Hand-over note, gas panel customer

The customer builds gas panels for chip-making tools. He needs a pneumatic diaphragm shut-off valve, normally closed, for ultra-pure gas. Loss of control air must shut the line. Volume is 5,000 a year.

**Given by his panel**
- Ends: 1/4 inch female face seal, 70.6 ± 0.3 mm from bead to bead, axis 11.2 ± 0.1 mm above the panel.
- Fixing: four M5 screws from below, on a 25.4 mm circle at 45° to the flow, with at least 5 mm of thread.
- Control air: 4.2 to 6.2 bar, through a 1/8 NPT port on top. Fitters tighten that fitting to 10 N m.
- Room: a lane 40 mm wide. More than 45 mm above the panel, only a 30 mm circle about the upright axis is free. Height to the air port's face: 95 mm at most.
- Mass: 400 g at most, because the panels hang on hinged doors.

**Duty**
- Nitrogen, argon, silane and dry chlorine, from vacuum to 17.2 bar, the panel's rating. It must also stay shut with full pressure on both sides.
- −23 to 65 °C.
- Flow coefficient Cv of at least 0.2.
- One million cycles.

**Purity**
- Helium leakage of at most 1e-9 mbar l/s, to the room and across the shut valve.
- Wetted metal at Ra 0.25 µm or better.
- No sliding contact, grease or rubber in the gas.

**Service**
- A helium probe must be able to find a leak at the end joints and at the gas chamber without dismantling.
- The actuator must come off without opening the gas chamber.

**Cost**
- Factory cost of about €150. He accepts replacing the whole valve when the seat is worn.

# The design

**1. Three forces that must fit between each other**

The springs must beat the gas, and the weakest air must beat the springs.
- At 17.2 bar an 18 mm dome sees 1.72 × 254 = 437 N. A rigid backing can carry much of that. I estimate 171 N left on the closing stem with pressure on both sides, and 70 N with pressure on the inlet only; both include the dome's own spring force.
- Sliding seals drag about 30 N, also an estimate.
- I set the springs at 247 N shut and 259 N open.
- Air at 4.2 bar must therefore give more than 259 + 30 = 289 N.

**2. Thrust inside a 30 mm circle**

One piston is the simple answer. With 1 mm walls its bore is 28 mm, and 616 mm² × 0.42 MPa = 259 N. That only balances the springs and leaves nothing for friction.

Two pistons in line, in bores of 21.8 and 23 mm, give 0.42 × π/4 × (21.8² + 23² − 3 × 4.5²) = 311 N. The cylinder is 26 mm outside. A fixed divider rests on the step between the bores, so both thrusts add.

A third stage would allow stronger springs. It adds 9.6 mm, which makes 93.9 mm and leaves 1 mm under the height limit for those springs. I stay with two, as long as the seat passes its leak test.

**3. Springs that stay clear of solid**

The open stack leaves 11.8 mm for the springs. One spring of 2.5 mm wire could do it, at 8FD/πd³ = 830 MPa, but with 2.5 active coils it stays only 0.5 mm from solid. Two nested springs, of 2.2 and 1.8 mm wire, share the load. The outer one runs at 720 MPa and stays 1.9 mm from solid. Each sits on its own pilot.

**4. A wall that bends a million times**

Two sheets of 0.1 mm, 20 mm across, are domed 0.7 mm over 18 mm. One 0.2 mm sheet would see twice the bending stress for the same curvature. A 25 mm sheet would be easier on the metal, but the nut around it would grow from 35 to 40 mm over its corners and fill the lane.

The sheets are a cobalt spring alloy, of about 1,900 MPa once heat set. Nickel alloy C-22 is the surer choice in chlorine, but at about 1,450 MPa it would not outlast a seat that beds in.

The button moves 0.54 mm. This opens a gap of just under 0.4 mm over the seat, about 6.5 mm² of ring area. With a discharge factor of 0.7, Cv is about 0.0588 × 0.7 × 6.5 = 0.27.

**5. A soft seat without a carrier**

The PCTFE seat has a crest 0.3 mm wide on a 5.4 mm circle, 5.1 mm² in all. A separate metal carrier would make it replaceable, but adds another precise, polished wetted piece. The cost aim and the customer's terms decide against it: a lip of the body is staked over the seat's shoulder.

**6. The rim as the chamber's only seal to the room**

Rubber is barred from the gas, so the sheets are pinched metal to metal between body and bonnet, on a ring from 18 to 19 mm. An M27 × 1 nut at 25 N m gives an estimated 9.6 kN. Over the full 29 mm² ring that is 330 MPa, and more while only the flat part of the land bears.

The bonnet must not turn on the sheets, so two lugs lie in a 12 mm slot in the body's rim. At 10 N m each lug takes 10,000 / (2 × 10.3) = 485 N on about 3.7 mm², or 130 MPa.

The bonnet is 17-4PH, for a hard clamp face. The silvered 316 nut runs on the 316L body without galling.

**7. Gas way and captive nuts**

The body is 316L bar, milled to 29.6 mm square. A casting could have pores under the polish. Gas rises through a central 4.1 mm hole, crosses the seat into a ring trough, and leaves through a second hole 6.2 mm off centre. The 4.6 mm side bores end in a ball where they meet these holes.

Each end nut has a 9.1 mm back bore, and the collar it pulls on is 12.65 mm. The nut must therefore go on from the body's side. That rules out ends in one piece with the body, so separate glands are butt welded to stubs. A recess round each stub lets the nut slide back far enough to bare the bead.

**8. An actuator that comes off whole**

Housing, cap, pistons and divider are 6061-T6. In stainless steel their 13 cm³ would add about 70 g and bring the valve to 420 g, over the limit.

The housing screws onto the bonnet with M14 × 1, so it leaves the clamped rim alone. Air enters the cap and runs through its spigot and the drilled piston stem to both chambers. The stem is weakest at its seal groove: 259 N / 5.3 mm² = 49 MPa.

Side vents let the rooms above the pistons breathe. A neck vent drains the space behind the sheets.

**Making, at 5,000 a year**
- Body: turned, milled, drilled, honed and electropolished. Ledge and seat pocket are cut in one chucking, so the pocket has no inner wall.
- Glands: turned, bore honed, bead cut last, electropolished.
- End nuts: turned from hexagon bar, which saves milling the flats; threads silvered.
- Bonnet nut: turned, then milled on a holding stub; thread silvered.
- Seat: turned from rod.
- Diaphragms: blanked from strip, domed and heat set. The crown is shallow and has no holes.
- Bonnet: turned from aged bar, with clamp face and guide bore in one chucking.
- Button: turned and polished.
- Actuator pieces: turned and anodised. Sliding fits have 0.08 mm of play before coating, and each bore has a lead-in for its seal.
- Springs: coiled, with ground ends.
- Lock pins: cut from ground stainless bar.
- Colour ring: die cut from polyester film.

**Bought**
- Six O-rings in low-temperature NBR, which stays soft at −23 °C: one 19 × 1.5, two 20 × 1.5, three 2.8 × 1. Large cords are squeezed from 1.5 to 1.3 mm (13%), small ones from 1.0 to 0.8 mm (20%).

**Assembly**
1. Slide each end nut onto its gland and weld the glands to the body in a fixture.
2. Wash; continue in a cleanroom.
3. Insert the seat and stake the lip.
4. Lay in both diaphragms. Lower the bonnet with the button in it, held by a film of PFPE grease on the dry side, lugs in the slot.
5. Tighten the bonnet nut and stick on the colour ring.
6. Elsewhere, fit the greased O-rings and load the housing with lower piston, divider, upper piston and springs. Hold the springs down in a press and screw in the cap with thread lock. Drill through the housing wall into the cap on two sides, drive in the lock pins and punch the holes' edges over them.
7. Apply air to lift the stack, and screw the actuator onto the bonnet with thread lock.
8. Cycle and test with helium.

**Check against the brief**
- Bead to bead 70.6 mm, axis 11.2 mm: met as drawn. The weld fixture must hold them.
- M5 fixing: met, 6.5 mm of thread.
- Room: met. 35 mm wide at the nut, whose top is 40.4 mm up; 26 mm cylinder above; 84.3 mm high.
- Mass: met, 350 g.
- Control air: 1/8 NPT port on top, met. At 6.2 bar the 1.5 mm wall round the upper bore sees 0.62 × 11.5 / 1.5 = 4.8 MPa, where 6061-T6 yields at about 275; met.
- Opening at 4.2 bar: to be tested. On estimated friction, 311 − 259 − 30 = 22 N is spare. Springs 5% strong leave 9 N.
- Shut at 17.2 bar, inlet only: (247 − 30 − 70) / 5.1 = 29 MPa on the crest; to be tested.
- Shut at 17.2 bar on both sides: 46 / 5.1 = 9 MPa, where I want 10. Missed, and the price of a two-stage cylinder. Springs 5% weak leave 34 N, or 7 MPa. A narrower crest would not last, as its sloping flanks widen it again when it beds in. Unless a leak test with such springs passes, the third stage must come, with stronger springs.
- Cv 0.2: about 0.27 by estimate; to be tested.
- One million cycles: to be tested. In C-22 I estimate the sheets at 0.96 of their fatigue limit at 17.2 bar, and a seat bedded in by 0.1 mm would take them past it. If the limit rises with strength, the cobalt alloy makes this 0.96 × 1,450 / 1,900 = 0.73 on a new seat. Its margin on a bedded seat has to be worked out.
- Leakage, and opening under vacuum, where the sheets alone lift the button: to be tested.
- Finish: Ra 0.13 µm specified on body and glands; to be measured. The sheets have no roughness in the model yet, and need one of at most 0.25 µm before release.
- Gases: no sliding, grease or rubber in the gas, met. Dry chlorine on the cobalt alloy sheets: to be tested.
- −23 to 65 °C: seals chosen for it; to be tested.
- 10 N m on the air fitting: met at the lugs, whose 130 MPa stays below the 170 or so at which the softer 316L body yields. Undoing it strains the thread lock at cap and neck; to be tested. Should that give way at the cap, the springs could throw it, so two 2.5 mm pins lock it through the 1 mm wall, which is too thin to tap. At 10 N m each takes 10,000 / (2 × 12.4) = 403 N, or 403 / (2.5 × 0.8) = 200 MPa on the wall, which yields at about 275. A positive lock at the neck: missed. If the thread lock gives way there, the actuator unscrews and the line opens. A set screw in one notch of the bonnet won't do, as each new actuator comes to rest at its own angle. A lock that holds at any angle, and comes out for an actuator change, has to be worked out.
- Bonnet nut: it clamps the only seal to the room, so 25 N m must not fold its roof. The 9.6 kN act 4.3 mm inside the wall. To fold, a roof of thickness t and the 2.3 mm wall would have to yield together, at 4 × 9,600 × 4.3 / 2π / (5.25 t² + 13.6 × 2.3²). With a 3 mm roof that is 220 MPa, more than the 205 or so that annealed 316 bears. The roof is therefore 5 mm, which makes it 130 MPa. A corner may still yield first, so the nut needs a torque test.
- Helium probing: met, with holes in all three nuts and the neck.
- Actuator change: met in layout, as the bonnet nut stays tight. Without its actuator the valve stands open, so the line must be purged first. The torque that breaks the thread lock must stay within what the lugs bear; to be tested.
- €150: not costed. The staked seat, hexagon-bar end nuts and shared O-ring sizes serve it.

**Not yet fit for silane or chlorine**

The model below has no positive lock at the neck yet. That holds up release. So do the cobalt alloy sheets, until their roughness is specified, their margin on a bedded seat is worked out and they have been tested in dry chlorine, and the two-stage cylinder, until weak springs pass the leak test.

design.py (build123d, millimetres) builds the pieces and their assembly, and ends with product, the parts list, where each made piece names the folder of its shop programs. Its other words: bodies: what moves as one, the first standing still; joins: how the copies of a body hold; joints: a tree, each at 0 in the pose drawn; holds_by: the pair that keeps a setting, or hand, or load; stops: copies that meet at the end of a range; springs: their two ends; order: each copy with the way it comes from, and how far; show: about six seconds of the product at work; stands: false if it is held, hung or bolted down; mounted: what a wall, door or bench holds; bends: pressed aside as the other moves; part_of: the larger machine; yearly: how many are made in a year; spec: the ratings, loads, sizes and flows of such a product; tolerances: datums, sizes and fits that matter, by piece.

FILE: design.py
"""Pneumatic ultra-high-purity diaphragm valve, 1/4 inch, normally closed, with female face-seal ends."""
from math import pi, radians, sqrt, tan

from build123d import *


# Shop sizes
EDGE, LEAD_IN, SEAL_LEAD = 0.2, 0.5, 0.7  # edge break; chamfer where a piece enters; length of the cone where a seal does
DRILL_POINT = 140
THREAD_START = 0.7  # chamfer to below the root of a 1 mm pitch
RELIEF_IN = 0.2  # an inside relief is this much wider than its thread

# Threads; the metric ones are 6H / 6g
BOSS_D, BOSS_PITCH, BOSS_RELIEF_D, BOSS_RELIEF = 27, 1, 25.4, 2  # M27 x 1
NECK_THREAD, NECK_PITCH, NECK_RELIEF_D, NECK_RELIEF = 14, 1, 12.4, 1.5  # M14 x 1
CAP_THREAD, CAP_PITCH, CAP_RELIEF_D, CAP_RELIEF = 24, 0.5, 23.2, 1.2  # M24 x 0.5
AIR_THREAD, AIR_PITCH, AIR_CORE, AIR_TAPER, AIR_TAPPED = 10.24, 0.941, 8.6, 1 / 16, 7  # 1/8-27 NPT, sizes at its mouth
AIR_END = round(AIR_THREAD - AIR_TAPER * AIR_TAPPED, 2)  # cut with its taper, drawn plain at its small end
END_THREAD, END_PITCH, END_CORE = 14.29, 1.411, 12.9  # 9/16-18 UNF of the 1/4 face seal

# Body
BODY_D, BODY_FLATS, BODY_H, BODY_FACE_D, FOOT_BEVEL, BODY_BEVEL = 36, 29.6, 21.5, 31, 2.5, 1.7
PORT_Z, RECESS_D, RECESS_DEPTH, STUB_R = 11.2, 19.5, 3, 0.5
TUBE_D, TUBE_BORE = 6.35, 4.6  # 1/4 inch tube
BOSS_TOP, LEDGE_Z, POCKET_D = 32.5, 29.5, 20.2
RIM_TOP, RIM_BORE, KEY_W = 35, 22, 12  # a plain rim above the thread, slotted for the bonnet's lugs
LEDGE_BORE, LEDGE_RISE, LEDGE_R = 17.6, 0.15, 0.5  # the sealing ledge stands clear of the trough's milled edge
TROUGH_D, TROUGH_DEPTH, TROUGH_R = 17, 1.5, 0.5
ORIFICE, OUTLET_X = 4.1, 6.2
MOUNT_CIRCLE, MOUNT_THREAD, MOUNT_PITCH, MOUNT_TAPPED, MOUNT_DRILLED = 25.4, 5, 0.8, 6.5, 9  # four M5

# Seat, diaphragms and button
SEAT_D, SEAT_TOP_D, SEAT_H, SEAT_DEPTH, SEAT_SHOULDER, LIP = 7, 6.4, 2, 1.6, 0.9, 0.4
SEAT_OUTER = SEAT_D + 0.05  # a light press fit in its pocket
CREST_D, CREST_W = 5.4, 0.3  # bears 29 MPa with full pressure on the inlet, 17 on the outlet, 9 on both
DIAPHRAGM_D, SHEET, SHEETS = 20, 0.1, 2
DOME_D, DOME_H, DOME_ROOT_R = 18, 0.7, 2
STROKE = 0.54
GUIDE_D, BUTTON_H, BUTTON_HEAD, BUTTON_R, BUTTON_CROWN = 8, 13, 10, 0.5, 36
BUTTON_EDGE_R = 0.2  # the crown runs on past where the diaphragms leave it, also on a bedded seat
BUTTON_FLAT = 1  # the faced spot on the crown, from which its length is gauged
PLAY, REGISTER_PLAY = 0.08, 0.05  # on the diameter of each sliding fit and each register; anodising takes up to 0.035

# Ends: face seal 1/4 female
BEAD_TO_BEAD, BEAD_CIRCLE, BEAD_H, BEAD_W = 70.6, 7.85, 0.4, 1.6
HEAD_D, HEAD_L, COLLAR_D, COLLAR_END, PILOT_D, PILOT_L = 11.4, 3, 12.65, 4.8, 8.9, 1.5
WELD_D, WELD_L = 6.8, 1.5  # filler ring, which melts into the orbital weld's bead
END_FLATS, END_L, END_BACK_BORE, MOUTH_TO_BEAD = 19.05, 20.6, 9.1, 12.7
END_CORNERS, END_ROUND_D, END_ROUND_L, END_BEVEL, END_MOUTH = 21.4, 17.5, 3.8, 1, 0.5
END_TEST_D, END_TEST_Z = 2, 9.8
END_THREAD_L, END_RELIEF, END_RAMP = 9.3, 3, 1.6  # the ramp leads the gland's collar out of the relief

# Bonnet nut, label ring and bonnet
NUT_Z, NUT_H, NUT_FLATS, NUT_CORNERS, NUT_BEVEL = 22.4, 18, 31.75, 35, 2.2
NUT_HEX_H, CROWN_D, CROWN_Z, CROWN_R = 13, 31.4, 13.8, 1.5
NUT_TEST_D, NUT_TEST_Z = 1.5, 11.4
NUT_ROOF_Z, NUT_THREAD_L, NUT_BORE = 13, 10, 16.7
LABEL_D, LABEL_BORE, LABEL_T = 25, 17, 0.1
BONNET_D = 16.5
BONNET_THREAD_L, BONNET_BORE, GUIDE_DEPTH, BACKING_R = 5.5, 5.5, 12, 57
BACKING_BORE, BACKING_SLOPE = 13.5, 8  # inside this a shallow cone lets the diaphragms roll freely
CLAMP_D = 19  # the narrow land seals at 330 MPa with the silvered nut at 25 N m
LUG_D, LUG_W, LUG_Z, WAIST_D, LUG_R = 25.2, KEY_W - 0.1, 3, 20.6, 2.2  # two lugs stop it turning on the diaphragms

# Housing; heights from the end of its neck
HOUSING_Z, HOUSING_D, HOUSING_H, HOUSING_R = 41.8, 26, 40.7, 1
NECK_D, NECK_H, NECK_FLATS, NECK_FLAT_H = 20.5, 8.2, 19, 7
VENT_D, VENT_ZS, NECK_VENT_D, NECK_VENT_Z = 1, (14.8, 28.8), 1.5, 6
NECK_THREAD_L, NECK_DEPTH, NECK_VENT_DEPTH, FLOOR_Z, STEP_Z = 5, 6.4, 4, 9.7, 15.7
LOWER_BORE, LOWER_TOP, LOWER_MOUTH = 21.8, 13.5, 22.4  # the ring passes the vent in the mouth unsqueezed
UPPER_BORE, UPPER_TOP, CAP_CORE, CAP_THREAD_L = 23, 26, 23.5, 5.2
ROD_BORE, ROD_MOUTH = 4.5, 5.3

# Cap; heights from its seat on the housing
CAP_H, CAP_R, PIN_D, PIN_CIRCLE = 1.8, 1.4, 3.2, 15.2
PIN_DEPTH, AIR_DRILLED = 3, 8.8
LOCK_D, LOCK_L, LOCK_SUNK, LOCK_UNDER = 2.5, 5, 0.2, 2.7  # two pins lock the cap; drilled for once it is screwed home
PLUG_L, SPRING_PILOT, CAP_BOSS_L, SPIGOT_L = 5.2, 12.6, 9, 4.5
NOSE_L = 0.8  # runs in the thread's core: it starts the thread square and centres the spigot

# Pistons, divider, seals and springs
DISC_H, AIR_GAP, AIR_D, CROSS_D, CROSS_UNDER, CROSS_FROM_TOP = 3.6, 0.3, 1.3, 1, 0.7, 1.4
HOLLOW_D, HOLLOW_H, HUB_D, SPRING_PILOT_H, SOCKET_DEPTH = 8, 1.5, 9, 1.5, 6
BIG_CORD, BIG_GLAND, BIG_GROOVE = 1.5, 1.3, 2  # cord, radial room, width of the groove
SMALL_CORD, SMALL_GLAND, SMALL_GROOVE = 1, 0.8, 1.4
LOWER_RING, UPPER_RING, SMALL_RING = 19, 20, 2.8
ROD_SEAL_UNDER, STEM_SEAL_OVER, SPIGOT_SEAL_UP = 2.5, 3.65, 1.8
OUTER_PILOT, OUTER_PILOT_H = 17.4, 0.8  # centres the outer spring and carries the inner one
# Paired by load within 5%: together 247 N on the shut valve, 259 N at full lift
OUTER_SPRING = {"wire": 2.2, "outer": 22.2, "active_coils": 2.5, "free_length": 24.4}
INNER_SPRING = {"wire": 1.8, "outer": 16.6, "active_coils": 3, "free_length": 20.8}

# Where the screwed pieces come to rest, in degrees
NUT_TURN, HOUSING_TURN, CAP_TURN, INLET_TURN, OUTLET_TURN = 18, -3, -47, 77, -9

LIP_Z = LEDGE_Z - LEDGE_RISE
SEAT_Z = LIP_Z - SEAT_DEPTH
BACKING_Z = -sqrt(BACKING_R ** 2 - DOME_D ** 2 / 4)
CONE_Z = BACKING_Z + sqrt(BACKING_R ** 2 - BACKING_BORE ** 2 / 4)
GUIDE_Z = CONE_Z + (BACKING_BORE - GUIDE_D) / 2 * tan(radians(BACKING_SLOPE))
BONNET_Z = LEDGE_Z + SHEETS * SHEET
BUTTON_Z = BONNET_Z + DOME_H
LOWER_Z = HOUSING_Z + FLOOR_Z + AIR_GAP + STROKE
DIVIDER_Z = HOUSING_Z + STEP_Z
UPPER_Z = DIVIDER_Z + DISC_H + AIR_GAP + STROKE
SPRING_Z = UPPER_Z + DISC_H
CAP_Z = HOUSING_Z + HOUSING_H
SPRING_L = CAP_Z - PLUG_L - SPRING_Z
INNER_Z, INNER_L = SPRING_Z + OUTER_PILOT_H, SPRING_L - OUTER_PILOT_H
RIM_D = BOSS_D - 2 * THREAD_START
FLANGE_D, NOSE_D = POCKET_D - REGISTER_PLAY, CAP_CORE - REGISTER_PLAY
FLANGE_H = NUT_Z + NUT_ROOF_Z - BONNET_Z
SHOULDER_H = HOUSING_Z - BONNET_Z
BONNET_H = SHOULDER_H + BONNET_THREAD_L
ROD_D = ROD_BORE - PLAY
ROD_L = LOWER_Z - BUTTON_Z - BUTTON_H
STEM_H = UPPER_Z + HOLLOW_H - LOWER_Z
HUB_H = CAP_Z - CAP_BOSS_L - UPPER_Z
SPIGOT_END = CAP_BOSS_L + SPIGOT_L
GLAND_L = (BEAD_TO_BEAD - BODY_FLATS) / 2
END_X = BEAD_TO_BEAD / 2 + MOUTH_TO_BEAD - END_L
END_WALL = END_L - MOUTH_TO_BEAD - COLLAR_END


def half_section(*corners):
    """The half section of a round feature about z, from corners (diameter, height)."""
    with BuildSketch(Plane.XZ) as section:
        with BuildLine():
            Polyline(*[(d / 2, z) for d, z in corners], close=True)
        make_face()
    return section.sketch


def ring_section(bore, d, z, h):
    return half_section((bore, z), (d, z), (d, z + h), (bore, z + h))


def big_groove(bore):
    return ring_section(bore - 2 * BIG_GLAND, bore, (DISC_H - BIG_GROOVE) / 2, BIG_GROOVE)


def small_groove(z):
    return ring_section(ROD_BORE - 2 * SMALL_GLAND, ROD_BORE, z - SMALL_GROOVE / 2, SMALL_GROOVE)


def rims(piece, *corners):
    """The round edges about z at the corners (diameter, height)."""
    return [edge for edge in piece.edges().filter_by(GeomType.CIRCLE) for d, z in corners
            if abs(2 * edge.radius - d) < 1e-3 and (edge.arc_center - Vector(0, 0, z)).length < 1e-3]


def point_length(d):
    return d / 2 / tan(radians(DRILL_POINT / 2))


def drilling(d, depth):
    """A blind hole with its drill point, from the origin down."""
    with BuildPart() as hole:
        revolve(half_section((0, 0), (d, 0), (d, -depth), (0, -depth - point_length(d))), Axis.Z)
    return hole.part


def ball_ended(d, depth):
    """A bore from the origin down to the centre of its ball end."""
    with BuildPart() as bore:
        with BuildSketch(Plane.XZ):
            with BuildLine():
                wall = Polyline((0, -depth - d / 2), (0, 0), (d / 2, 0), (d / 2, -depth))
                TangentArc(wall @ 1, wall @ 0, tangent=(0, -1))
            make_face()
        revolve(axis=Axis.Z)
    return bore.part


def lock_places(z, turn=0):
    """Where the lock pins enter the housing wall at height z, pointing outward, seen from a piece that rests at this turn."""
    return [Location((0, 0, z), (0, 0, angle - turn)) * Location((HOUSING_D / 2, 0, 0), (0, 90, 0)) for angle in (0, 180)]


def make_body(staked=True):
    lip_d = SEAT_D + 2 * LIP
    lip_top_d = SEAT_TOP_D if staked else SEAT_D
    lip_root, trough_z = SEAT_Z + SEAT_SHOULDER, LEDGE_Z - TROUGH_DEPTH
    with BuildPart() as body:
        revolve(half_section(
            (0, 0), (BODY_FACE_D, 0), (BODY_D, FOOT_BEVEL), (BODY_D, BODY_H - BODY_BEVEL), (BODY_FACE_D, BODY_H),
            (BOSS_D, BODY_H), (BOSS_D, BOSS_TOP - THREAD_START), (RIM_D, BOSS_TOP), (RIM_D, RIM_TOP), (RIM_BORE, RIM_TOP),
            (RIM_BORE, BOSS_TOP), (POCKET_D, BOSS_TOP), (POCKET_D, LEDGE_Z), (LEDGE_BORE, LEDGE_Z), (TROUGH_D, LIP_Z),
            (0, LIP_Z)), Axis.Z)
        revolve(ring_section(BOSS_RELIEF_D, BOSS_D, BODY_H, BOSS_RELIEF), Axis.Z, mode=Mode.SUBTRACT)
        chamfer(rims(body, (RIM_D, RIM_TOP)), EDGE)
        chamfer(rims(body, (POCKET_D, BOSS_TOP)), LEAD_IN)
        fillet(rims(body, (LEDGE_BORE, LEDGE_Z)), LEDGE_R)
        with BuildSketch():
            Rectangle(BODY_FLATS, BODY_FLATS)
        extrude(amount=RIM_TOP, mode=Mode.INTERSECT)
        with BuildSketch(Plane.XY.offset(BOSS_TOP)):  # key slot
            Rectangle(BODY_FLATS, KEY_W)
        extrude(amount=RIM_TOP - BOSS_TOP, mode=Mode.SUBTRACT)
        # The seat's pocket has no inner wall, so that it is bored in the ledge's chucking
        revolve(half_section((0, LIP_Z), (0, SEAT_Z), (SEAT_D, SEAT_Z), (SEAT_D, lip_root), (lip_top_d, LIP_Z)),
                Axis.Z, mode=Mode.SUBTRACT)
        # Gas trough; the lip inside it is staked over the seat's shoulder
        revolve(half_section(
            (lip_top_d + 2 * LIP, LIP_Z), (lip_d, lip_root), (lip_d, trough_z), (TROUGH_D, trough_z),
            (TROUGH_D, LIP_Z)), Axis.Z, mode=Mode.SUBTRACT)
        fillet(rims(body, (lip_d, trough_z), (TROUGH_D, trough_z)), TROUGH_R)
        # Each port: a recess round the weld stub, and its bore, whose ball end meets an upright hole
        with BuildPart(mode=Mode.PRIVATE) as recess:
            revolve(half_section((TUBE_D, 0), (RECESS_D, 0), (RECESS_D - 2 * RECESS_DEPTH, -RECESS_DEPTH),
                                 (TUBE_D, -RECESS_DEPTH)), Axis.Z)
            fillet(rims(recess, (TUBE_D, -RECESS_DEPTH)), STUB_R)
        for side, x in ((-1, 0), (1, OUTLET_X)):
            with Locations(Plane((side * BODY_FLATS / 2, 0, PORT_Z), x_dir=(0, 0, -1), z_dir=(side, 0, 0))):
                add(recess.part, mode=Mode.SUBTRACT)
                add(ball_ended(TUBE_BORE, BODY_FLATS / 2 - x), mode=Mode.SUBTRACT)
            with Locations((x, 0, LEDGE_Z)):
                Hole(ORIFICE / 2, LEDGE_Z - PORT_Z)
        with Locations(Rot(180, 0, 0)), PolarLocations(MOUNT_CIRCLE / 2, 4, 45):
            Hole(MOUNT_THREAD / 2, MOUNT_TAPPED)
            add(drilling(MOUNT_THREAD - MOUNT_PITCH, MOUNT_DRILLED), mode=Mode.SUBTRACT)
    return body.part


def make_seat():
    with BuildPart() as seat:
        revolve(half_section((ORIFICE, 0), (SEAT_OUTER, 0), (SEAT_OUTER, SEAT_SHOULDER), (SEAT_TOP_D, SEAT_DEPTH),
                             (CREST_D + CREST_W, SEAT_H), (CREST_D - CREST_W, SEAT_H), (ORIFICE, SEAT_DEPTH)), Axis.Z)
        chamfer(rims(seat, (SEAT_OUTER, 0)), EDGE)
    return seat.part


def make_diaphragm(sheet=SHEET):
    """A spherical dome in a flat rim. The button presses its middle onto the seat, and it springs back."""
    rim, root = DIAPHRAGM_D / 2, DOME_D / 2
    with BuildPart() as diaphragm:
        with BuildSketch(Plane.XZ) as section:
            with BuildLine():
                for z in (0, sheet):
                    TangentArc((0, z + DOME_H), (root, z), tangent=(1, 0))
                Polyline((root, 0), (rim, 0), (rim, sheet), (root, sheet))
                Line((0, DOME_H), (0, DOME_H + sheet))
            make_face()
            fillet(section.vertices().group_by(Axis.X)[1], DOME_ROOT_R)
        revolve(axis=Axis.Z)
    return diaphragm.part


def make_gland():
    face, collar = GLAND_L - BEAD_H, GLAND_L - COLLAR_END
    with BuildPart() as gland:
        revolve(half_section(
            (TUBE_BORE, 0), (WELD_D, 0), (WELD_D, WELD_L), (TUBE_D, WELD_L + LEAD_IN), (TUBE_D, collar - PILOT_L),
            (PILOT_D, collar - PILOT_L), (PILOT_D, collar), (COLLAR_D, collar), (COLLAR_D, GLAND_L - HEAD_L),
            (HEAD_D, GLAND_L - HEAD_L), (HEAD_D, face), (TUBE_BORE, face)), Axis.Z)
        chamfer(rims(gland, (HEAD_D, face), (PILOT_D, collar - PILOT_L)), EDGE)
        with BuildSketch(Plane.XZ):  # sealing bead
            with BuildLine():
                bead = ThreePointArc(((BEAD_CIRCLE - BEAD_W) / 2, face), (BEAD_CIRCLE / 2, GLAND_L),
                                     ((BEAD_CIRCLE + BEAD_W) / 2, face))
                Line(bead @ 0, bead @ 1)
            make_face()
        revolve(axis=Axis.Z)
    return gland.part


def make_female_nut():
    thread_z, relief_d = END_L - END_THREAD_L, END_THREAD + RELIEF_IN
    relief_z = thread_z - END_RELIEF
    with BuildPart() as nut:
        with BuildSketch():
            RegularPolygon(END_FLATS / 2, 6, major_radius=False)
        extrude(amount=END_L)
        revolve(half_section(
            (END_BACK_BORE, 0), (END_ROUND_D, 0), (END_ROUND_D, END_ROUND_L), (END_CORNERS, END_ROUND_L + END_BEVEL),
            (END_CORNERS, END_L - END_BEVEL), (END_ROUND_D, END_L), (END_THREAD, END_L), (END_THREAD, thread_z),
            (relief_d, thread_z), (relief_d, relief_z), (END_CORE, relief_z - END_RAMP), (END_CORE, END_WALL),
            (END_BACK_BORE, END_WALL)), Axis.Z, mode=Mode.INTERSECT)
        chamfer(rims(nut, (END_THREAD, END_L)), END_MOUTH)
        fillet(rims(nut, (END_ROUND_D, 0)), END_BEVEL)
        with Locations(Plane((0, -END_FLATS / 2, END_TEST_Z), z_dir=(0, -1, 0))):  # leak-test hole
            Hole(END_TEST_D / 2, END_FLATS / 2)
    return nut.part


def make_bonnet():
    with BuildPart() as bonnet:
        revolve(half_section(
            (GUIDE_D, 0), (CLAMP_D, 0), (FLANGE_D, LEAD_IN), (FLANGE_D, LUG_Z), (LUG_D, LUG_Z), (LUG_D, FLANGE_H - LEAD_IN),
            (FLANGE_D, FLANGE_H), (BONNET_D, FLANGE_H), (BONNET_D, SHOULDER_H), (NECK_THREAD, SHOULDER_H),
            (NECK_THREAD, BONNET_H), (BONNET_BORE, BONNET_H), (BONNET_BORE, GUIDE_DEPTH), (GUIDE_D, GUIDE_DEPTH)), Axis.Z)
        revolve(ring_section(NECK_RELIEF_D, NECK_THREAD, SHOULDER_H, NECK_RELIEF), Axis.Z, mode=Mode.SUBTRACT)
        chamfer(rims(bonnet, (NECK_THREAD, BONNET_H)), THREAD_START)
        with BuildSketch() as lugs:
            Circle(WAIST_D / 2)
            Rectangle(BOSS_D, LUG_W)
            fillet(lugs.vertices().sort_by_distance((0, 0, 0))[:4], LUG_R)
        extrude(amount=BONNET_H, mode=Mode.INTERSECT)
        with Locations((0, 0, BACKING_Z)):  # backs the domes, and takes part of the gas load off the springs
            Sphere(BACKING_R, mode=Mode.SUBTRACT)
        revolve(half_section((0, 0), (BACKING_BORE, CONE_Z), (GUIDE_D, GUIDE_Z), (0, GUIDE_Z)), Axis.Z, mode=Mode.SUBTRACT)
        fillet(rims(bonnet, (GUIDE_D, GUIDE_Z)), EDGE)
        fillet(rims(bonnet, (DOME_D, 0)), DOME_ROOT_R)
    return bonnet.part


def make_button():
    d = GUIDE_D - PLAY
    rise = sqrt(BUTTON_CROWN ** 2 - BUTTON_FLAT ** 2 / 4) - sqrt(BUTTON_CROWN ** 2 - d ** 2 / 4)
    with BuildPart() as button:
        revolve(half_section((0, 0), (d, 0), (d, BUTTON_HEAD), (ROD_D, BUTTON_HEAD), (ROD_D, BUTTON_H), (0, BUTTON_H)),
                Axis.Z)  # with its tail it fits the bonnet one way up only
        with BuildSketch(Plane.XZ):  # the crown that the diaphragms roll on
            with BuildLine():
                crown = RadiusArc((BUTTON_FLAT / 2, 0), (d / 2, rise), -BUTTON_CROWN)
                Polyline(crown @ 1, (d / 2, 0), crown @ 0)
            make_face()
        revolve(axis=Axis.Z, mode=Mode.SUBTRACT)
        fillet(rims(button, (d, rise)), BUTTON_EDGE_R)
        fillet(rims(button, (d, BUTTON_HEAD)), BUTTON_R)
        chamfer(rims(button, (ROD_D, BUTTON_H)), EDGE)
    return button.part


def make_bonnet_nut():
    with BuildPart() as nut:
        revolve(half_section(
            (BOSS_D, 0), (NUT_CORNERS, 0), (NUT_CORNERS, NUT_HEX_H), (CROWN_D, CROWN_Z), (CROWN_D, NUT_H),
            (NUT_BORE, NUT_H), (NUT_BORE, NUT_ROOF_Z), (BOSS_D + RELIEF_IN, NUT_ROOF_Z),
            (BOSS_D + RELIEF_IN, NUT_THREAD_L), (BOSS_D, NUT_THREAD_L)), Axis.Z)
        chamfer(rims(nut, (NUT_CORNERS, 0)), NUT_BEVEL)
        chamfer(rims(nut, (BOSS_D, 0), (NUT_BORE, NUT_ROOF_Z)), EDGE)
        fillet(rims(nut, (CROWN_D, NUT_H)), CROWN_R)
        with BuildSketch():
            RegularPolygon(NUT_FLATS / 2, 6, major_radius=False)
        extrude(amount=NUT_H, mode=Mode.INTERSECT)
        with Locations(Plane((0, -NUT_FLATS / 2, NUT_TEST_Z), z_dir=(0, -1, 0))):  # leak-test hole
            Hole(NUT_TEST_D / 2, NUT_FLATS / 2)
    return nut.part


def make_label_ring():
    with BuildPart() as label:
        with BuildSketch():
            Circle(LABEL_D / 2)
            Circle(LABEL_BORE / 2, mode=Mode.SUBTRACT)
        extrude(amount=LABEL_T)
    return label.part


def make_housing():
    thread_z = HOUSING_H - CAP_THREAD_L
    with BuildPart() as housing:
        revolve(half_section((0, 0), (NECK_D, 0), (NECK_D, NECK_H), (HOUSING_D, NECK_H), (HOUSING_D, HOUSING_H),
                             (0, HOUSING_H)), Axis.Z)
        fillet(rims(housing, (HOUSING_D, NECK_H)), HOUSING_R)
        chamfer(rims(housing, (NECK_D, 0)), EDGE)
        # Neck thread and its relief, rod bore, the two cylinder bores and the cap's thread
        revolve(half_section(
            (0, 0), (NECK_THREAD, 0), (NECK_THREAD, NECK_THREAD_L), (NECK_THREAD + RELIEF_IN, NECK_THREAD_L),
            (NECK_THREAD + RELIEF_IN, NECK_DEPTH), (ROD_BORE, NECK_DEPTH), (ROD_BORE, FLOOR_Z - SEAL_LEAD),
            (ROD_MOUTH, FLOOR_Z), (LOWER_BORE, FLOOR_Z), (LOWER_BORE, LOWER_TOP), (LOWER_MOUTH, LOWER_TOP + SEAL_LEAD),
            (LOWER_MOUTH, STEP_Z), (UPPER_BORE, STEP_Z), (UPPER_BORE, UPPER_TOP), (CAP_CORE, UPPER_TOP + SEAL_LEAD),
            (CAP_CORE, thread_z), (CAP_THREAD, thread_z), (CAP_THREAD, HOUSING_H), (0, HOUSING_H)), Axis.Z, mode=Mode.SUBTRACT)
        revolve(ring_section(0, CAP_THREAD + RELIEF_IN, thread_z - CAP_RELIEF, CAP_RELIEF), Axis.Z, mode=Mode.SUBTRACT)
        chamfer(rims(housing, (NECK_THREAD, 0)), EDGE)
        with BuildSketch():  # spanner flats
            Rectangle(HOUSING_D, HOUSING_D)
            Rectangle(HOUSING_D, NECK_FLATS, mode=Mode.SUBTRACT)
        extrude(amount=NECK_FLAT_H, mode=Mode.SUBTRACT)
        with Locations(*[Plane((-HOUSING_D / 2, 0, z), z_dir=(-1, 0, 0)) for z in VENT_ZS]):  # above each piston
            Hole(VENT_D / 2, HOUSING_D / 2)
        with Locations(Plane((-NECK_D / 2, 0, NECK_VENT_Z), z_dir=(-1, 0, 0))):  # behind the diaphragms
            add(drilling(NECK_VENT_D, NECK_VENT_DEPTH), mode=Mode.SUBTRACT)
        with Locations(*lock_places(HOUSING_H - LOCK_UNDER, HOUSING_TURN)):  # drilled together with the cap
            add(drilling(LOCK_D, LOCK_SUNK + LOCK_L), mode=Mode.SUBTRACT)
    return housing.part


def make_cap():
    with BuildPart() as cap:
        revolve(half_section(
            (AIR_D, -SPIGOT_END), (ROD_D, -SPIGOT_END), (ROD_D, -CAP_BOSS_L), (SPRING_PILOT, -CAP_BOSS_L),
            (SPRING_PILOT, -PLUG_L), (NOSE_D, -PLUG_L), (NOSE_D, NOSE_L - PLUG_L), (CAP_THREAD, NOSE_L - PLUG_L + EDGE),
            (CAP_THREAD, 0), (HOUSING_D, 0), (HOUSING_D, CAP_H), (AIR_D, CAP_H)), Axis.Z)
        revolve(ring_section(CAP_RELIEF_D, CAP_THREAD, -CAP_RELIEF, CAP_RELIEF), Axis.Z, mode=Mode.SUBTRACT)
        revolve(small_groove(SPIGOT_SEAL_UP - SPIGOT_END), Axis.Z, mode=Mode.SUBTRACT)
        fillet(rims(cap, (HOUSING_D, CAP_H)), CAP_R)
        chamfer(rims(cap, (SPRING_PILOT, -CAP_BOSS_L)), LEAD_IN)
        chamfer(rims(cap, (ROD_D, -SPIGOT_END), (NOSE_D, -PLUG_L)), EDGE)
        with Locations((0, 0, CAP_H)):
            CounterSinkHole(AIR_END / 2, AIR_THREAD / 2, AIR_TAPPED, 90)
            add(drilling(AIR_CORE, AIR_DRILLED), mode=Mode.SUBTRACT)
            with PolarLocations(PIN_CIRCLE / 2, 2):  # for a pin spanner
                add(drilling(PIN_D, PIN_DEPTH), mode=Mode.SUBTRACT)
        with Locations(*lock_places(-LOCK_UNDER, CAP_TURN)):  # drilled together with the housing
            add(drilling(LOCK_D, LOCK_SUNK + LOCK_L), mode=Mode.SUBTRACT)
    return cap.part


def make_lock_pin():
    """Sunk below the housing's surface, so that the hole's edge can be punched over it."""
    end = -LOCK_SUNK - LOCK_L
    with BuildPart() as pin:
        revolve(half_section((0, -LOCK_SUNK), (LOCK_D, -LOCK_SUNK), (LOCK_D, end), (0, end)), Axis.Z)
        chamfer(rims(pin, (LOCK_D, end)), EDGE)
    return pin.part


def make_lower_piston():
    d = LOWER_BORE - PLAY
    with BuildPart() as piston:
        revolve(half_section((0, -ROD_L), (ROD_D, -ROD_L), (ROD_D, 0), (d, 0), (d, DISC_H), (ROD_D, DISC_H),
                             (ROD_D, STEM_H), (0, STEM_H)), Axis.Z)
        for groove in (big_groove(LOWER_BORE), small_groove(-ROD_SEAL_UNDER), small_groove(DISC_H + STEM_SEAL_OVER)):
            revolve(groove, Axis.Z, mode=Mode.SUBTRACT)
        chamfer(rims(piston, (ROD_D, -ROD_L), (d, 0), (ROD_D, STEM_H)), EDGE)
        # Air runs down the stem, and out under each piston
        with Locations((0, 0, STEM_H)):
            add(drilling(AIR_D, STEM_H + CROSS_UNDER + CROSS_D / 2 + EDGE), mode=Mode.SUBTRACT)
        with BuildSketch(Plane.XZ):
            with Locations((0, -CROSS_UNDER), (0, STEM_H - CROSS_FROM_TOP)):
                Circle(CROSS_D / 2)
        extrude(amount=ROD_D, mode=Mode.SUBTRACT)
    return piston.part


def make_divider():
    d = UPPER_BORE - PLAY
    with BuildPart() as divider:
        revolve(half_section((ROD_MOUTH, 0), (d, 0), (d, DISC_H), (ROD_MOUTH, DISC_H), (ROD_BORE, DISC_H - SEAL_LEAD),
                             (ROD_BORE, SEAL_LEAD)), Axis.Z)
        revolve(big_groove(UPPER_BORE), Axis.Z, mode=Mode.SUBTRACT)
    return divider.part


def make_upper_piston():
    d, step = UPPER_BORE - PLAY, DISC_H + OUTER_PILOT_H
    pilot_top = step + SPRING_PILOT_H
    with BuildPart() as piston:
        revolve(half_section(
            (AIR_D, HOLLOW_H), (HOLLOW_D, HOLLOW_H), (HOLLOW_D, 0), (d, 0), (d, DISC_H), (OUTER_PILOT, DISC_H),
            (OUTER_PILOT, step), (SPRING_PILOT, step), (SPRING_PILOT, pilot_top), (HUB_D, pilot_top), (HUB_D, HUB_H),
            (ROD_MOUTH, HUB_H), (ROD_BORE, HUB_H - SEAL_LEAD), (ROD_BORE, HUB_H - SOCKET_DEPTH),
            (AIR_D, HUB_H - SOCKET_DEPTH)), Axis.Z)
        revolve(big_groove(UPPER_BORE), Axis.Z, mode=Mode.SUBTRACT)
        chamfer(rims(piston, (d, 0), (d, DISC_H), (OUTER_PILOT, step), (SPRING_PILOT, pilot_top), (HUB_D, HUB_H)), EDGE)
    return piston.part


def coil(sizes, length):
    with BuildPart() as spring:
        revolve(ring_section(sizes["outer"] - 2 * sizes["wire"], sizes["outer"], 0, length), Axis.Z)
    return spring.part


def make_outer_spring():
    return coil(OUTER_SPRING, SPRING_L)


def make_inner_spring():
    return coil(INNER_SPRING, INNER_L)


def make_o_ring(bore, cord):
    with BuildPart() as ring:
        Torus((bore + cord) / 2, cord / 2)
    return ring.part


def at_port(x, turn=0):
    """On the flow axis at x, pointing away from the body."""
    return Pos(x, 0, PORT_Z) * Rot(0, 90 if x > 0 else -90, 0) * Rot(0, 0, turn)


def at_height(z, turn=0):
    return Location((0, 0, z), (0, 0, turn))


if __name__ == "__main__":
    gland, female_nut, diaphragm, lock_pin = make_gland(), make_female_nut(), make_diaphragm(), make_lock_pin()
    upper_ring, small_ring = make_o_ring(UPPER_RING, BIG_CORD), make_o_ring(SMALL_RING, SMALL_CORD)
    assembly = Compound(children=[
        at_height(0) * make_body(),  # Body-1
        at_port(-BODY_FLATS / 2) * gland,  # Gland-1
        at_port(BODY_FLATS / 2) * gland,  # Gland-2
        at_port(-END_X, INLET_TURN) * female_nut,  # Female nut-1
        at_port(END_X, OUTLET_TURN) * female_nut,  # Female nut-2
        at_height(SEAT_Z) * make_seat(),  # Seat-1
        *[at_height(LEDGE_Z + k * SHEET) * diaphragm for k in range(SHEETS)],  # Diaphragm
        at_height(BUTTON_Z) * make_button(),  # Button-1
        at_height(BONNET_Z) * make_bonnet(),  # Bonnet-1
        at_height(NUT_Z, NUT_TURN) * make_bonnet_nut(),  # Bonnet nut-1
        at_height(NUT_Z + NUT_H) * make_label_ring(),  # Label ring-1
        at_height(HOUSING_Z, HOUSING_TURN) * make_housing(),  # Housing-1
        at_height(LOWER_Z) * make_lower_piston(),  # Lower piston-1
        at_height(DIVIDER_Z) * make_divider(),  # Divider-1
        at_height(UPPER_Z) * make_upper_piston(),  # Upper piston-1
        at_height(SPRING_Z) * make_outer_spring(),  # Outer spring-1
        at_height(INNER_Z) * make_inner_spring(),  # Inner spring-1
        at_height(CAP_Z, CAP_TURN) * make_cap(),  # Cap-1
        *[place * lock_pin for place in lock_places(CAP_Z - LOCK_UNDER)],  # Lock pin
        at_height(LOWER_Z + DISC_H / 2) * make_o_ring(LOWER_RING, BIG_CORD),  # Lower O-ring-1
        at_height(DIVIDER_Z + DISC_H / 2) * upper_ring,  # Upper O-ring-1
        at_height(UPPER_Z + DISC_H / 2) * upper_ring,  # Upper O-ring-2
        at_height(LOWER_Z - ROD_SEAL_UNDER) * small_ring,  # Small O-ring-1
        at_height(LOWER_Z + DISC_H + STEM_SEAL_OVER) * small_ring,  # Small O-ring-2
        at_height(CAP_Z - SPIGOT_END + SPIGOT_SEAL_UP) * small_ring,  # Small O-ring-3
    ])

GAS_BAR, LEAST_AIR_BAR, AIR_BAR = 17.2, 4.2, 6.2
THRUST = LEAST_AIR_BAR / 10 * pi / 4 * (LOWER_BORE ** 2 + UPPER_BORE ** 2 - 3 * ROD_BORE ** 2)  # less rod, stem and spigot
STACK_TOLERANCE, WETTED_RA = 0.02, 0.13
BORE_FIT, SHAFT_FIT, GROOVE_FIT = ("H7", 0.4), ("h7", 0.8), ([-0.03, 0], 0.8)  # sizes before coating
GAS_WAY, NUT_FIT, SEAT_FIT = "H10", ("h10", 0.8), ("h8", 0.4)
SMALL_FLOOR = ROD_BORE - 2 * SMALL_GLAND
LANDS, ROD_SEALS = (0.5, DISC_H - 0.5), (-ROD_SEAL_UNDER, DISC_H + STEM_SEAL_OVER)
UP, DOWN = [0, 0, 1], [0, 0, -1]
# A loose end nut slides back and bares the bead, until its rounded edge meets the cone of the recess
NUT_BACK = END_X - BODY_FLATS / 2 + (RECESS_D - END_ROUND_D) / 2 + END_BEVEL * (2 - sqrt(2))


def made(folder, material, finish, *threads, **more):
    return {"folder": folder, "material": material, "finish": finish, "threads": list(threads), **more}


def thread(male, d, pitch, start, end):
    return {"male": male, "d": d, "pitch": pitch, "from": [0, 0, start], "to": [0, 0, end]}


def put(copy, way=UP, travel=45):
    return {"put": [copy], "from": way, "travel": travel}


def sealed(group, copy, *rings):
    """A piece with its O-rings stretched into their grooves."""
    return {"group": group, "steps": [{"put": [copy]}, *[put(ring, way, 20) for ring, way in rings]]}


def held(seating, register, faces=(), rounds=(), *more):
    """Closer sizes at (diameter, height): faces that set the stroke; rounds, with their size and Ra, that guide or seal."""
    return {"general": "ISO 2768-fH", "datums": [[0, d / 2, z] for d, z in (seating, register)],
            "features": [{"at": [0, d / 2, z], "place": STACK_TOLERANCE} for d, z in faces]
            + [{"at": [0, d / 2, z], "size": size, "ra": ra} for d, z, size, ra in rounds] + list(more)}


def wetted(x, y, z, **more):
    return {"at": [x, y, z], "ra": WETTED_RA, **more}


def key_flanks(width, z):
    return [{"at": [POCKET_D / 2, side * width / 2, z], "place": STACK_TOLERANCE} for side in (-1, 1)]


product = {
    "name": "Pneumatic ultra-high-purity diaphragm valve",
    "yearly": 5000,
    "part_of": "gas panel of a chip-making tool",
    "stands": False,
    "mounted": ["Body-1"],
    "pieces": {
        "Body": made("body", "stainless steel 316L", "stainless steel",
                     thread(True, BOSS_D, BOSS_PITCH, BOSS_TOP, BODY_H + BOSS_RELIEF), set=True),
        "Gland": made("gland", "stainless steel 316L", "polished stainless steel"),
        "Female nut": made("female_nut", "stainless steel 316", "stainless steel",
                           thread(False, END_THREAD, END_PITCH, END_L, END_L - END_THREAD_L)),
        "Seat": made("seat", "PCTFE", "white plastic"),
        "Diaphragm": made("diaphragm", "cobalt-nickel alloy Elgiloy", "polished stainless steel", flexible=True),
        "Button": made("button", "stainless steel 316", "polished stainless steel"),
        "Bonnet": made("bonnet", "stainless steel 17-4PH", "polished stainless steel",
                       thread(True, NECK_THREAD, NECK_PITCH, BONNET_H, SHOULDER_H + NECK_RELIEF)),
        "Bonnet nut": made("bonnet_nut", "stainless steel 316", "stainless steel",
                           thread(False, BOSS_D, BOSS_PITCH, 0, NUT_THREAD_L)),
        "Label ring": made("label_ring", "PET", "#1f4a9e plastic"),
        "Housing": made("housing", "aluminium 6061-T6", "aluminium",
                        thread(False, NECK_THREAD, NECK_PITCH, 0, NECK_THREAD_L),
                        thread(False, CAP_THREAD, CAP_PITCH, HOUSING_H, HOUSING_H - CAP_THREAD_L)),
        "Lower piston": made("lower_piston", "aluminium 6061-T6", "aluminium"),
        "Divider": made("divider", "aluminium 6061-T6", "aluminium"),
        "Upper piston": made("upper_piston", "aluminium 6061-T6", "aluminium"),
        "Outer spring": made("outer_spring", "spring steel", "steel"),
        "Inner spring": made("inner_spring", "spring steel", "steel"),
        "Cap": made("cap", "aluminium 6061-T6", "aluminium",
                    thread(True, CAP_THREAD, CAP_PITCH, NOSE_L - PLUG_L, -CAP_RELIEF),
                    thread(False, AIR_END, AIR_PITCH, CAP_H, CAP_H - AIR_TAPPED)),
        "Lock pin": made("lock_pin", "stainless steel 316", "stainless steel"),
        # Low-temperature nitrile, good to -40 C, fitted with PFPE grease; the five that slide drag about 30 N
        "Lower O-ring": {"bought": f"ORING {LOWER_RING}x{BIG_CORD}", "material": "rubber NBR"},
        "Upper O-ring": {"bought": f"ORING {UPPER_RING}x{BIG_CORD}", "material": "rubber NBR"},
        "Small O-ring": {"bought": f"ORING {SMALL_RING}x{SMALL_CORD}", "material": "rubber NBR"},
    },
    "bodies": {
        "frame": ["Body-1"],  # with the divider, which air and its O-ring's grip keep on the bore's step
        # Button and pistons are three loose pieces, pressed together between springs and diaphragms
        "stem": ["Button-1", "Lower piston-1", "Upper piston-1", "Lower O-ring-1", "Upper O-ring-2",
                 "Small O-ring-1", "Small O-ring-2"],
        "inlet nut": ["Female nut-1"],
        "outlet nut": ["Female nut-2"],
    },
    "joins": [
        ["Gland-1", "Body-1", "weld"], ["Gland-2", "Body-1", "weld"],  # orbital TIG butt welds under argon, aligned in a fixture
        ["Body-1", "Seat-1", "stake"],
        ["Label ring-1", "Bonnet nut-1", "glue"],
        # Thread lock, so that undoing the air fitting loosens neither the sprung cap nor the actuator
        ["Cap-1", "Housing-1", "glue"], ["Housing-1", "Bonnet-1", "glue"],
        # The pins hold the cap should its thread lock give way
        ["Housing-1", "Lock pin-1", "stake"], ["Housing-1", "Lock pin-2", "stake"],
    ],
    "joints": [
        {"name": "lift", "type": "slide", "on": "frame", "moves": "stem", "at": [0, 0, LOWER_Z], "axis": UP,
         "range": [-STROKE, 0], "holds_by": "load"},  # control air holds it open; without air the springs shut it
        *[{"name": name, "type": "turn-slide", "on": "frame", "moves": name, "at": [side * (END_X + END_WALL), 0, PORT_Z],
           "axis": [-side, 0, 0], "range": {"slide": [0, NUT_BACK]}}
          for name, side in (("inlet nut", -1), ("outlet nut", 1))],
    ],
    "stops": [
        # The true stop is the seat, on which the button pinches both diaphragms
        {"joint": "lift", "at": -STROKE, "between": ["Button-1", "Diaphragm-2"]},
        {"joint": "lift", "at": 0, "between": ["Upper piston-1", "Cap-1"]},
        {"joint": "inlet nut.slide", "at": 0, "between": ["Female nut-1", "Gland-1"]},
        {"joint": "outlet nut.slide", "at": 0, "between": ["Female nut-2", "Gland-2"]},
        {"joint": "inlet nut.slide", "at": NUT_BACK, "between": ["Female nut-1", "Body-1"]},
        {"joint": "outlet nut.slide", "at": NUT_BACK, "between": ["Female nut-2", "Body-1"]},
    ],
    "springs": [{"copy": copy, "from": ["stem", [0, 0, z]], "to": ["frame", [0, 0, SPRING_Z + SPRING_L]]}
                for copy, z in (("Outer spring-1", SPRING_Z), ("Inner spring-1", INNER_Z))],
    # The button bends the lower diaphragm through the upper one
    "bends": [["Diaphragm-1", "Button-1"], ["Diaphragm-2", "Button-1"]],
    # Bonnet nut, cap and actuator are screwed home, the cap while a press holds the springs down
    "order": [
        {"put": ["Body-1"]},
        {"group": "inlet", "steps": [{"put": ["Gland-1"]}, put("Female nut-1", [1, 0, 0])]}, put("@inlet", [-1, 0, 0]),
        {"group": "outlet", "steps": [{"put": ["Gland-2"]}, put("Female nut-2", [-1, 0, 0])]}, put("@outlet", [1, 0, 0]),
        {"group": "bonnet", "steps": [{"put": ["Bonnet-1"]}, put("Button-1", DOWN)]},  # a film of PFPE grease keeps it in
        *map(put, ["Seat-1", "Diaphragm-1", "Diaphragm-2", "@bonnet", "Bonnet nut-1", "Label ring-1"]),
        sealed("lower", "Lower piston-1", ("Lower O-ring-1", UP), ("Small O-ring-1", DOWN), ("Small O-ring-2", UP)),
        sealed("divider", "Divider-1", ("Upper O-ring-1", UP)),
        sealed("upper", "Upper piston-1", ("Upper O-ring-2", DOWN)),
        sealed("cap", "Cap-1", ("Small O-ring-3", DOWN)),
        {"group": "actuator", "steps": [
            {"put": ["Housing-1"]},
            *map(put, ["@lower", "@divider", "@upper", "Inner spring-1", "Outer spring-1", "@cap"]),
            put("Lock pin-1", [1, 0, 0]), put("Lock pin-2", [-1, 0, 0])]},
        put("@actuator"),
    ],
    "show": [
        {"move": {"inlet nut.slide": 8, "outlet nut.slide": 8}, "seconds": 1},
        {"move": {"inlet nut.slide": 0, "outlet nut.slide": 0, "inlet nut.turn": -360, "outlet nut.turn": -360},
         "seconds": 2},
        *[{"move": {"lift": lift}, "seconds": 0.75} for lift in (-STROKE, 0, -STROKE, 0)],
    ],
    "tolerances": {
        "Body": held((CLAMP_D, LEDGE_Z), (POCKET_D, LEDGE_Z + 1), [],
                     [(POCKET_D, LEDGE_Z + 1, *BORE_FIT), (SEAT_D, SEAT_Z + SEAT_SHOULDER / 2, *BORE_FIT)],
                     *[wetted(0, d / 2, z, place=STACK_TOLERANCE) for d, z in ((CLAMP_D, LEDGE_Z), (CREST_D, SEAT_Z))],
                     wetted(-OUTLET_X, 0, LEDGE_Z - TROUGH_DEPTH, place=0.1),
                     *[wetted(x, ORIFICE / 2, BODY_H, size=GAS_WAY) for x in (0, OUTLET_X)],
                     *[wetted(side * BODY_FLATS / 3, TUBE_BORE / 2, PORT_Z, size=GAS_WAY) for side in (-1, 1)],
                     *key_flanks(KEY_W, BOSS_TOP + 1)),
        "Gland": held((TUBE_D, 0), (TUBE_D, GLAND_L / 2), [], [(COLLAR_D, GLAND_L - HEAD_L - 1, *NUT_FIT),
                                                               (PILOT_D, GLAND_L - COLLAR_END - 0.5, *NUT_FIT)],
                      wetted(0, TUBE_BORE / 2, GLAND_L / 2, size=GAS_WAY),
                      wetted(0, HEAD_D / 2 - LEAD_IN, GLAND_L - BEAD_H, place=0.1)),  # the sealing face with its bead
        "Seat": held((CREST_D, 0), (SEAT_OUTER, SEAT_SHOULDER / 2), [], [(SEAT_OUTER, SEAT_SHOULDER / 2, *SEAT_FIT)],
                     wetted(0, CREST_D / 2, SEAT_H, place=STACK_TOLERANCE)),
        "Button": held((0, 0), (GUIDE_D - PLAY, BUTTON_HEAD / 2), [(1, BUTTON_H)],
                       [(GUIDE_D - PLAY, BUTTON_HEAD / 2, *SHAFT_FIT)]),
        "Bonnet": held((CLAMP_D - EDGE, 0), (FLANGE_D, 1), [(BONNET_D - 1, SHOULDER_H)],
                       [(GUIDE_D, GUIDE_DEPTH / 2, *BORE_FIT), (FLANGE_D, 1, *SHAFT_FIT)], *key_flanks(LUG_W, LUG_Z + 1)),
        "Housing": held((BONNET_D, 0), (LOWER_BORE, FLOOR_Z + 1),
                        [(HOUSING_D - 1, HOUSING_H), (BONNET_D, FLOOR_Z), (LOWER_MOUTH + EDGE, STEP_Z)],
                        [(d, z + 1, *BORE_FIT) for d, z in (
                            (ROD_BORE, NECK_DEPTH), (LOWER_BORE, FLOOR_Z), (LOWER_MOUTH, LOWER_TOP), (UPPER_BORE, STEP_Z),
                            (CAP_CORE, UPPER_TOP))]),
        "Cap": held((HOUSING_D - 1, 0), (ROD_D, -CAP_BOSS_L - 1), [(HUB_D, -CAP_BOSS_L)],
                    [(SMALL_FLOOR, SPIGOT_SEAL_UP - SPIGOT_END, *GROOVE_FIT), (ROD_D, -CAP_BOSS_L - 1, *SHAFT_FIT),
                     (NOSE_D, NOSE_L / 2 - PLUG_L, *SHAFT_FIT)]),
        "Upper piston": held((ROD_D, HOLLOW_H), (ROD_BORE, HUB_H - 2), [(HUB_D - 2, HUB_H)],
                             [(UPPER_BORE - 2 * BIG_GLAND, DISC_H / 2, *GROOVE_FIT), (ROD_BORE, HUB_H - 2, *BORE_FIT),
                              *[(UPPER_BORE - PLAY, z, *SHAFT_FIT) for z in LANDS]]),
        "Divider": held((HUB_D, 0), (ROD_BORE, 1), [],
                        [(UPPER_BORE - 2 * BIG_GLAND, DISC_H / 2, *GROOVE_FIT), (ROD_BORE, 1, *BORE_FIT),
                         *[(UPPER_BORE - PLAY, z, *SHAFT_FIT) for z in LANDS]]),
        "Lower piston": held((1, -ROD_L), (ROD_D, 1 - ROD_L), [(ROD_D - 2, STEM_H), (HUB_D, 0)],
                             [(LOWER_BORE - 2 * BIG_GLAND, DISC_H / 2, *GROOVE_FIT),
                              *[(LOWER_BORE - PLAY, z, *SHAFT_FIT) for z in LANDS],
                              *[(SMALL_FLOOR, z, *GROOVE_FIT) for z in ROD_SEALS],
                              *[(ROD_D, z + side, *SHAFT_FIT) for z in ROD_SEALS for side in (-1, 1)]]),
    },
    "spec": {
        "size": [BEAD_TO_BEAD + 2 * MOUTH_TO_BEAD, None, CAP_Z + CAP_H],
        "grams": 350,
        "bar": GAS_BAR,
        "range_c": [-23, 65],
        "celsius": [-23, 65],
        "wetted": ["Body-1", "Gland-1", "Gland-2", "Seat-1", "Diaphragm-1"],
        "vacuum": ["Body-1", "Gland-1", "Gland-2", "Seat-1", "Diaphragm-1"],
        "meets": ["N2", "Ar", "SiH4", "Cl2"],
        "mates": [
            ["Female nut-1", "face seal 1/4 female", [-BEAD_TO_BEAD / 2, 0, PORT_Z], [-1, 0, 0]],
            ["Female nut-2", "face seal 1/4 female", [BEAD_TO_BEAD / 2, 0, PORT_Z], [1, 0, 0]],
            ["Cap-1", "1/8 NPT"],
            ["Body-1", f"PCD {MOUNT_CIRCLE}"],
        ],
        "loads": [{"in": "Body-1", "bar": GAS_BAR}, {"in": "Housing-1", "bar": AIR_BAR}],
        "work": [{"drive": "lift", "by": "fluid", "out": "lift", "travel": STROKE, "rated": round(THRUST)}],
        "flows": [
            {"of": "nitrogen", "bar": GAS_BAR, "in": [1 - BEAD_TO_BEAD / 2, 0, PORT_Z],
             "out": [BEAD_TO_BEAD / 2 - 1, 0, PORT_Z], "open": {"lift": 0}, "shut": {"lift": -STROKE}, "bore": ORIFICE},
            *[{"of": "air", "bar": AIR_BAR, "in": [0, 0, CAP_Z], "out": [0, LOWER_BORE / 3, z - AIR_GAP]}
              for z in (LOWER_Z, UPPER_Z)],  # control air, to the room under each piston
        ],
    },
}
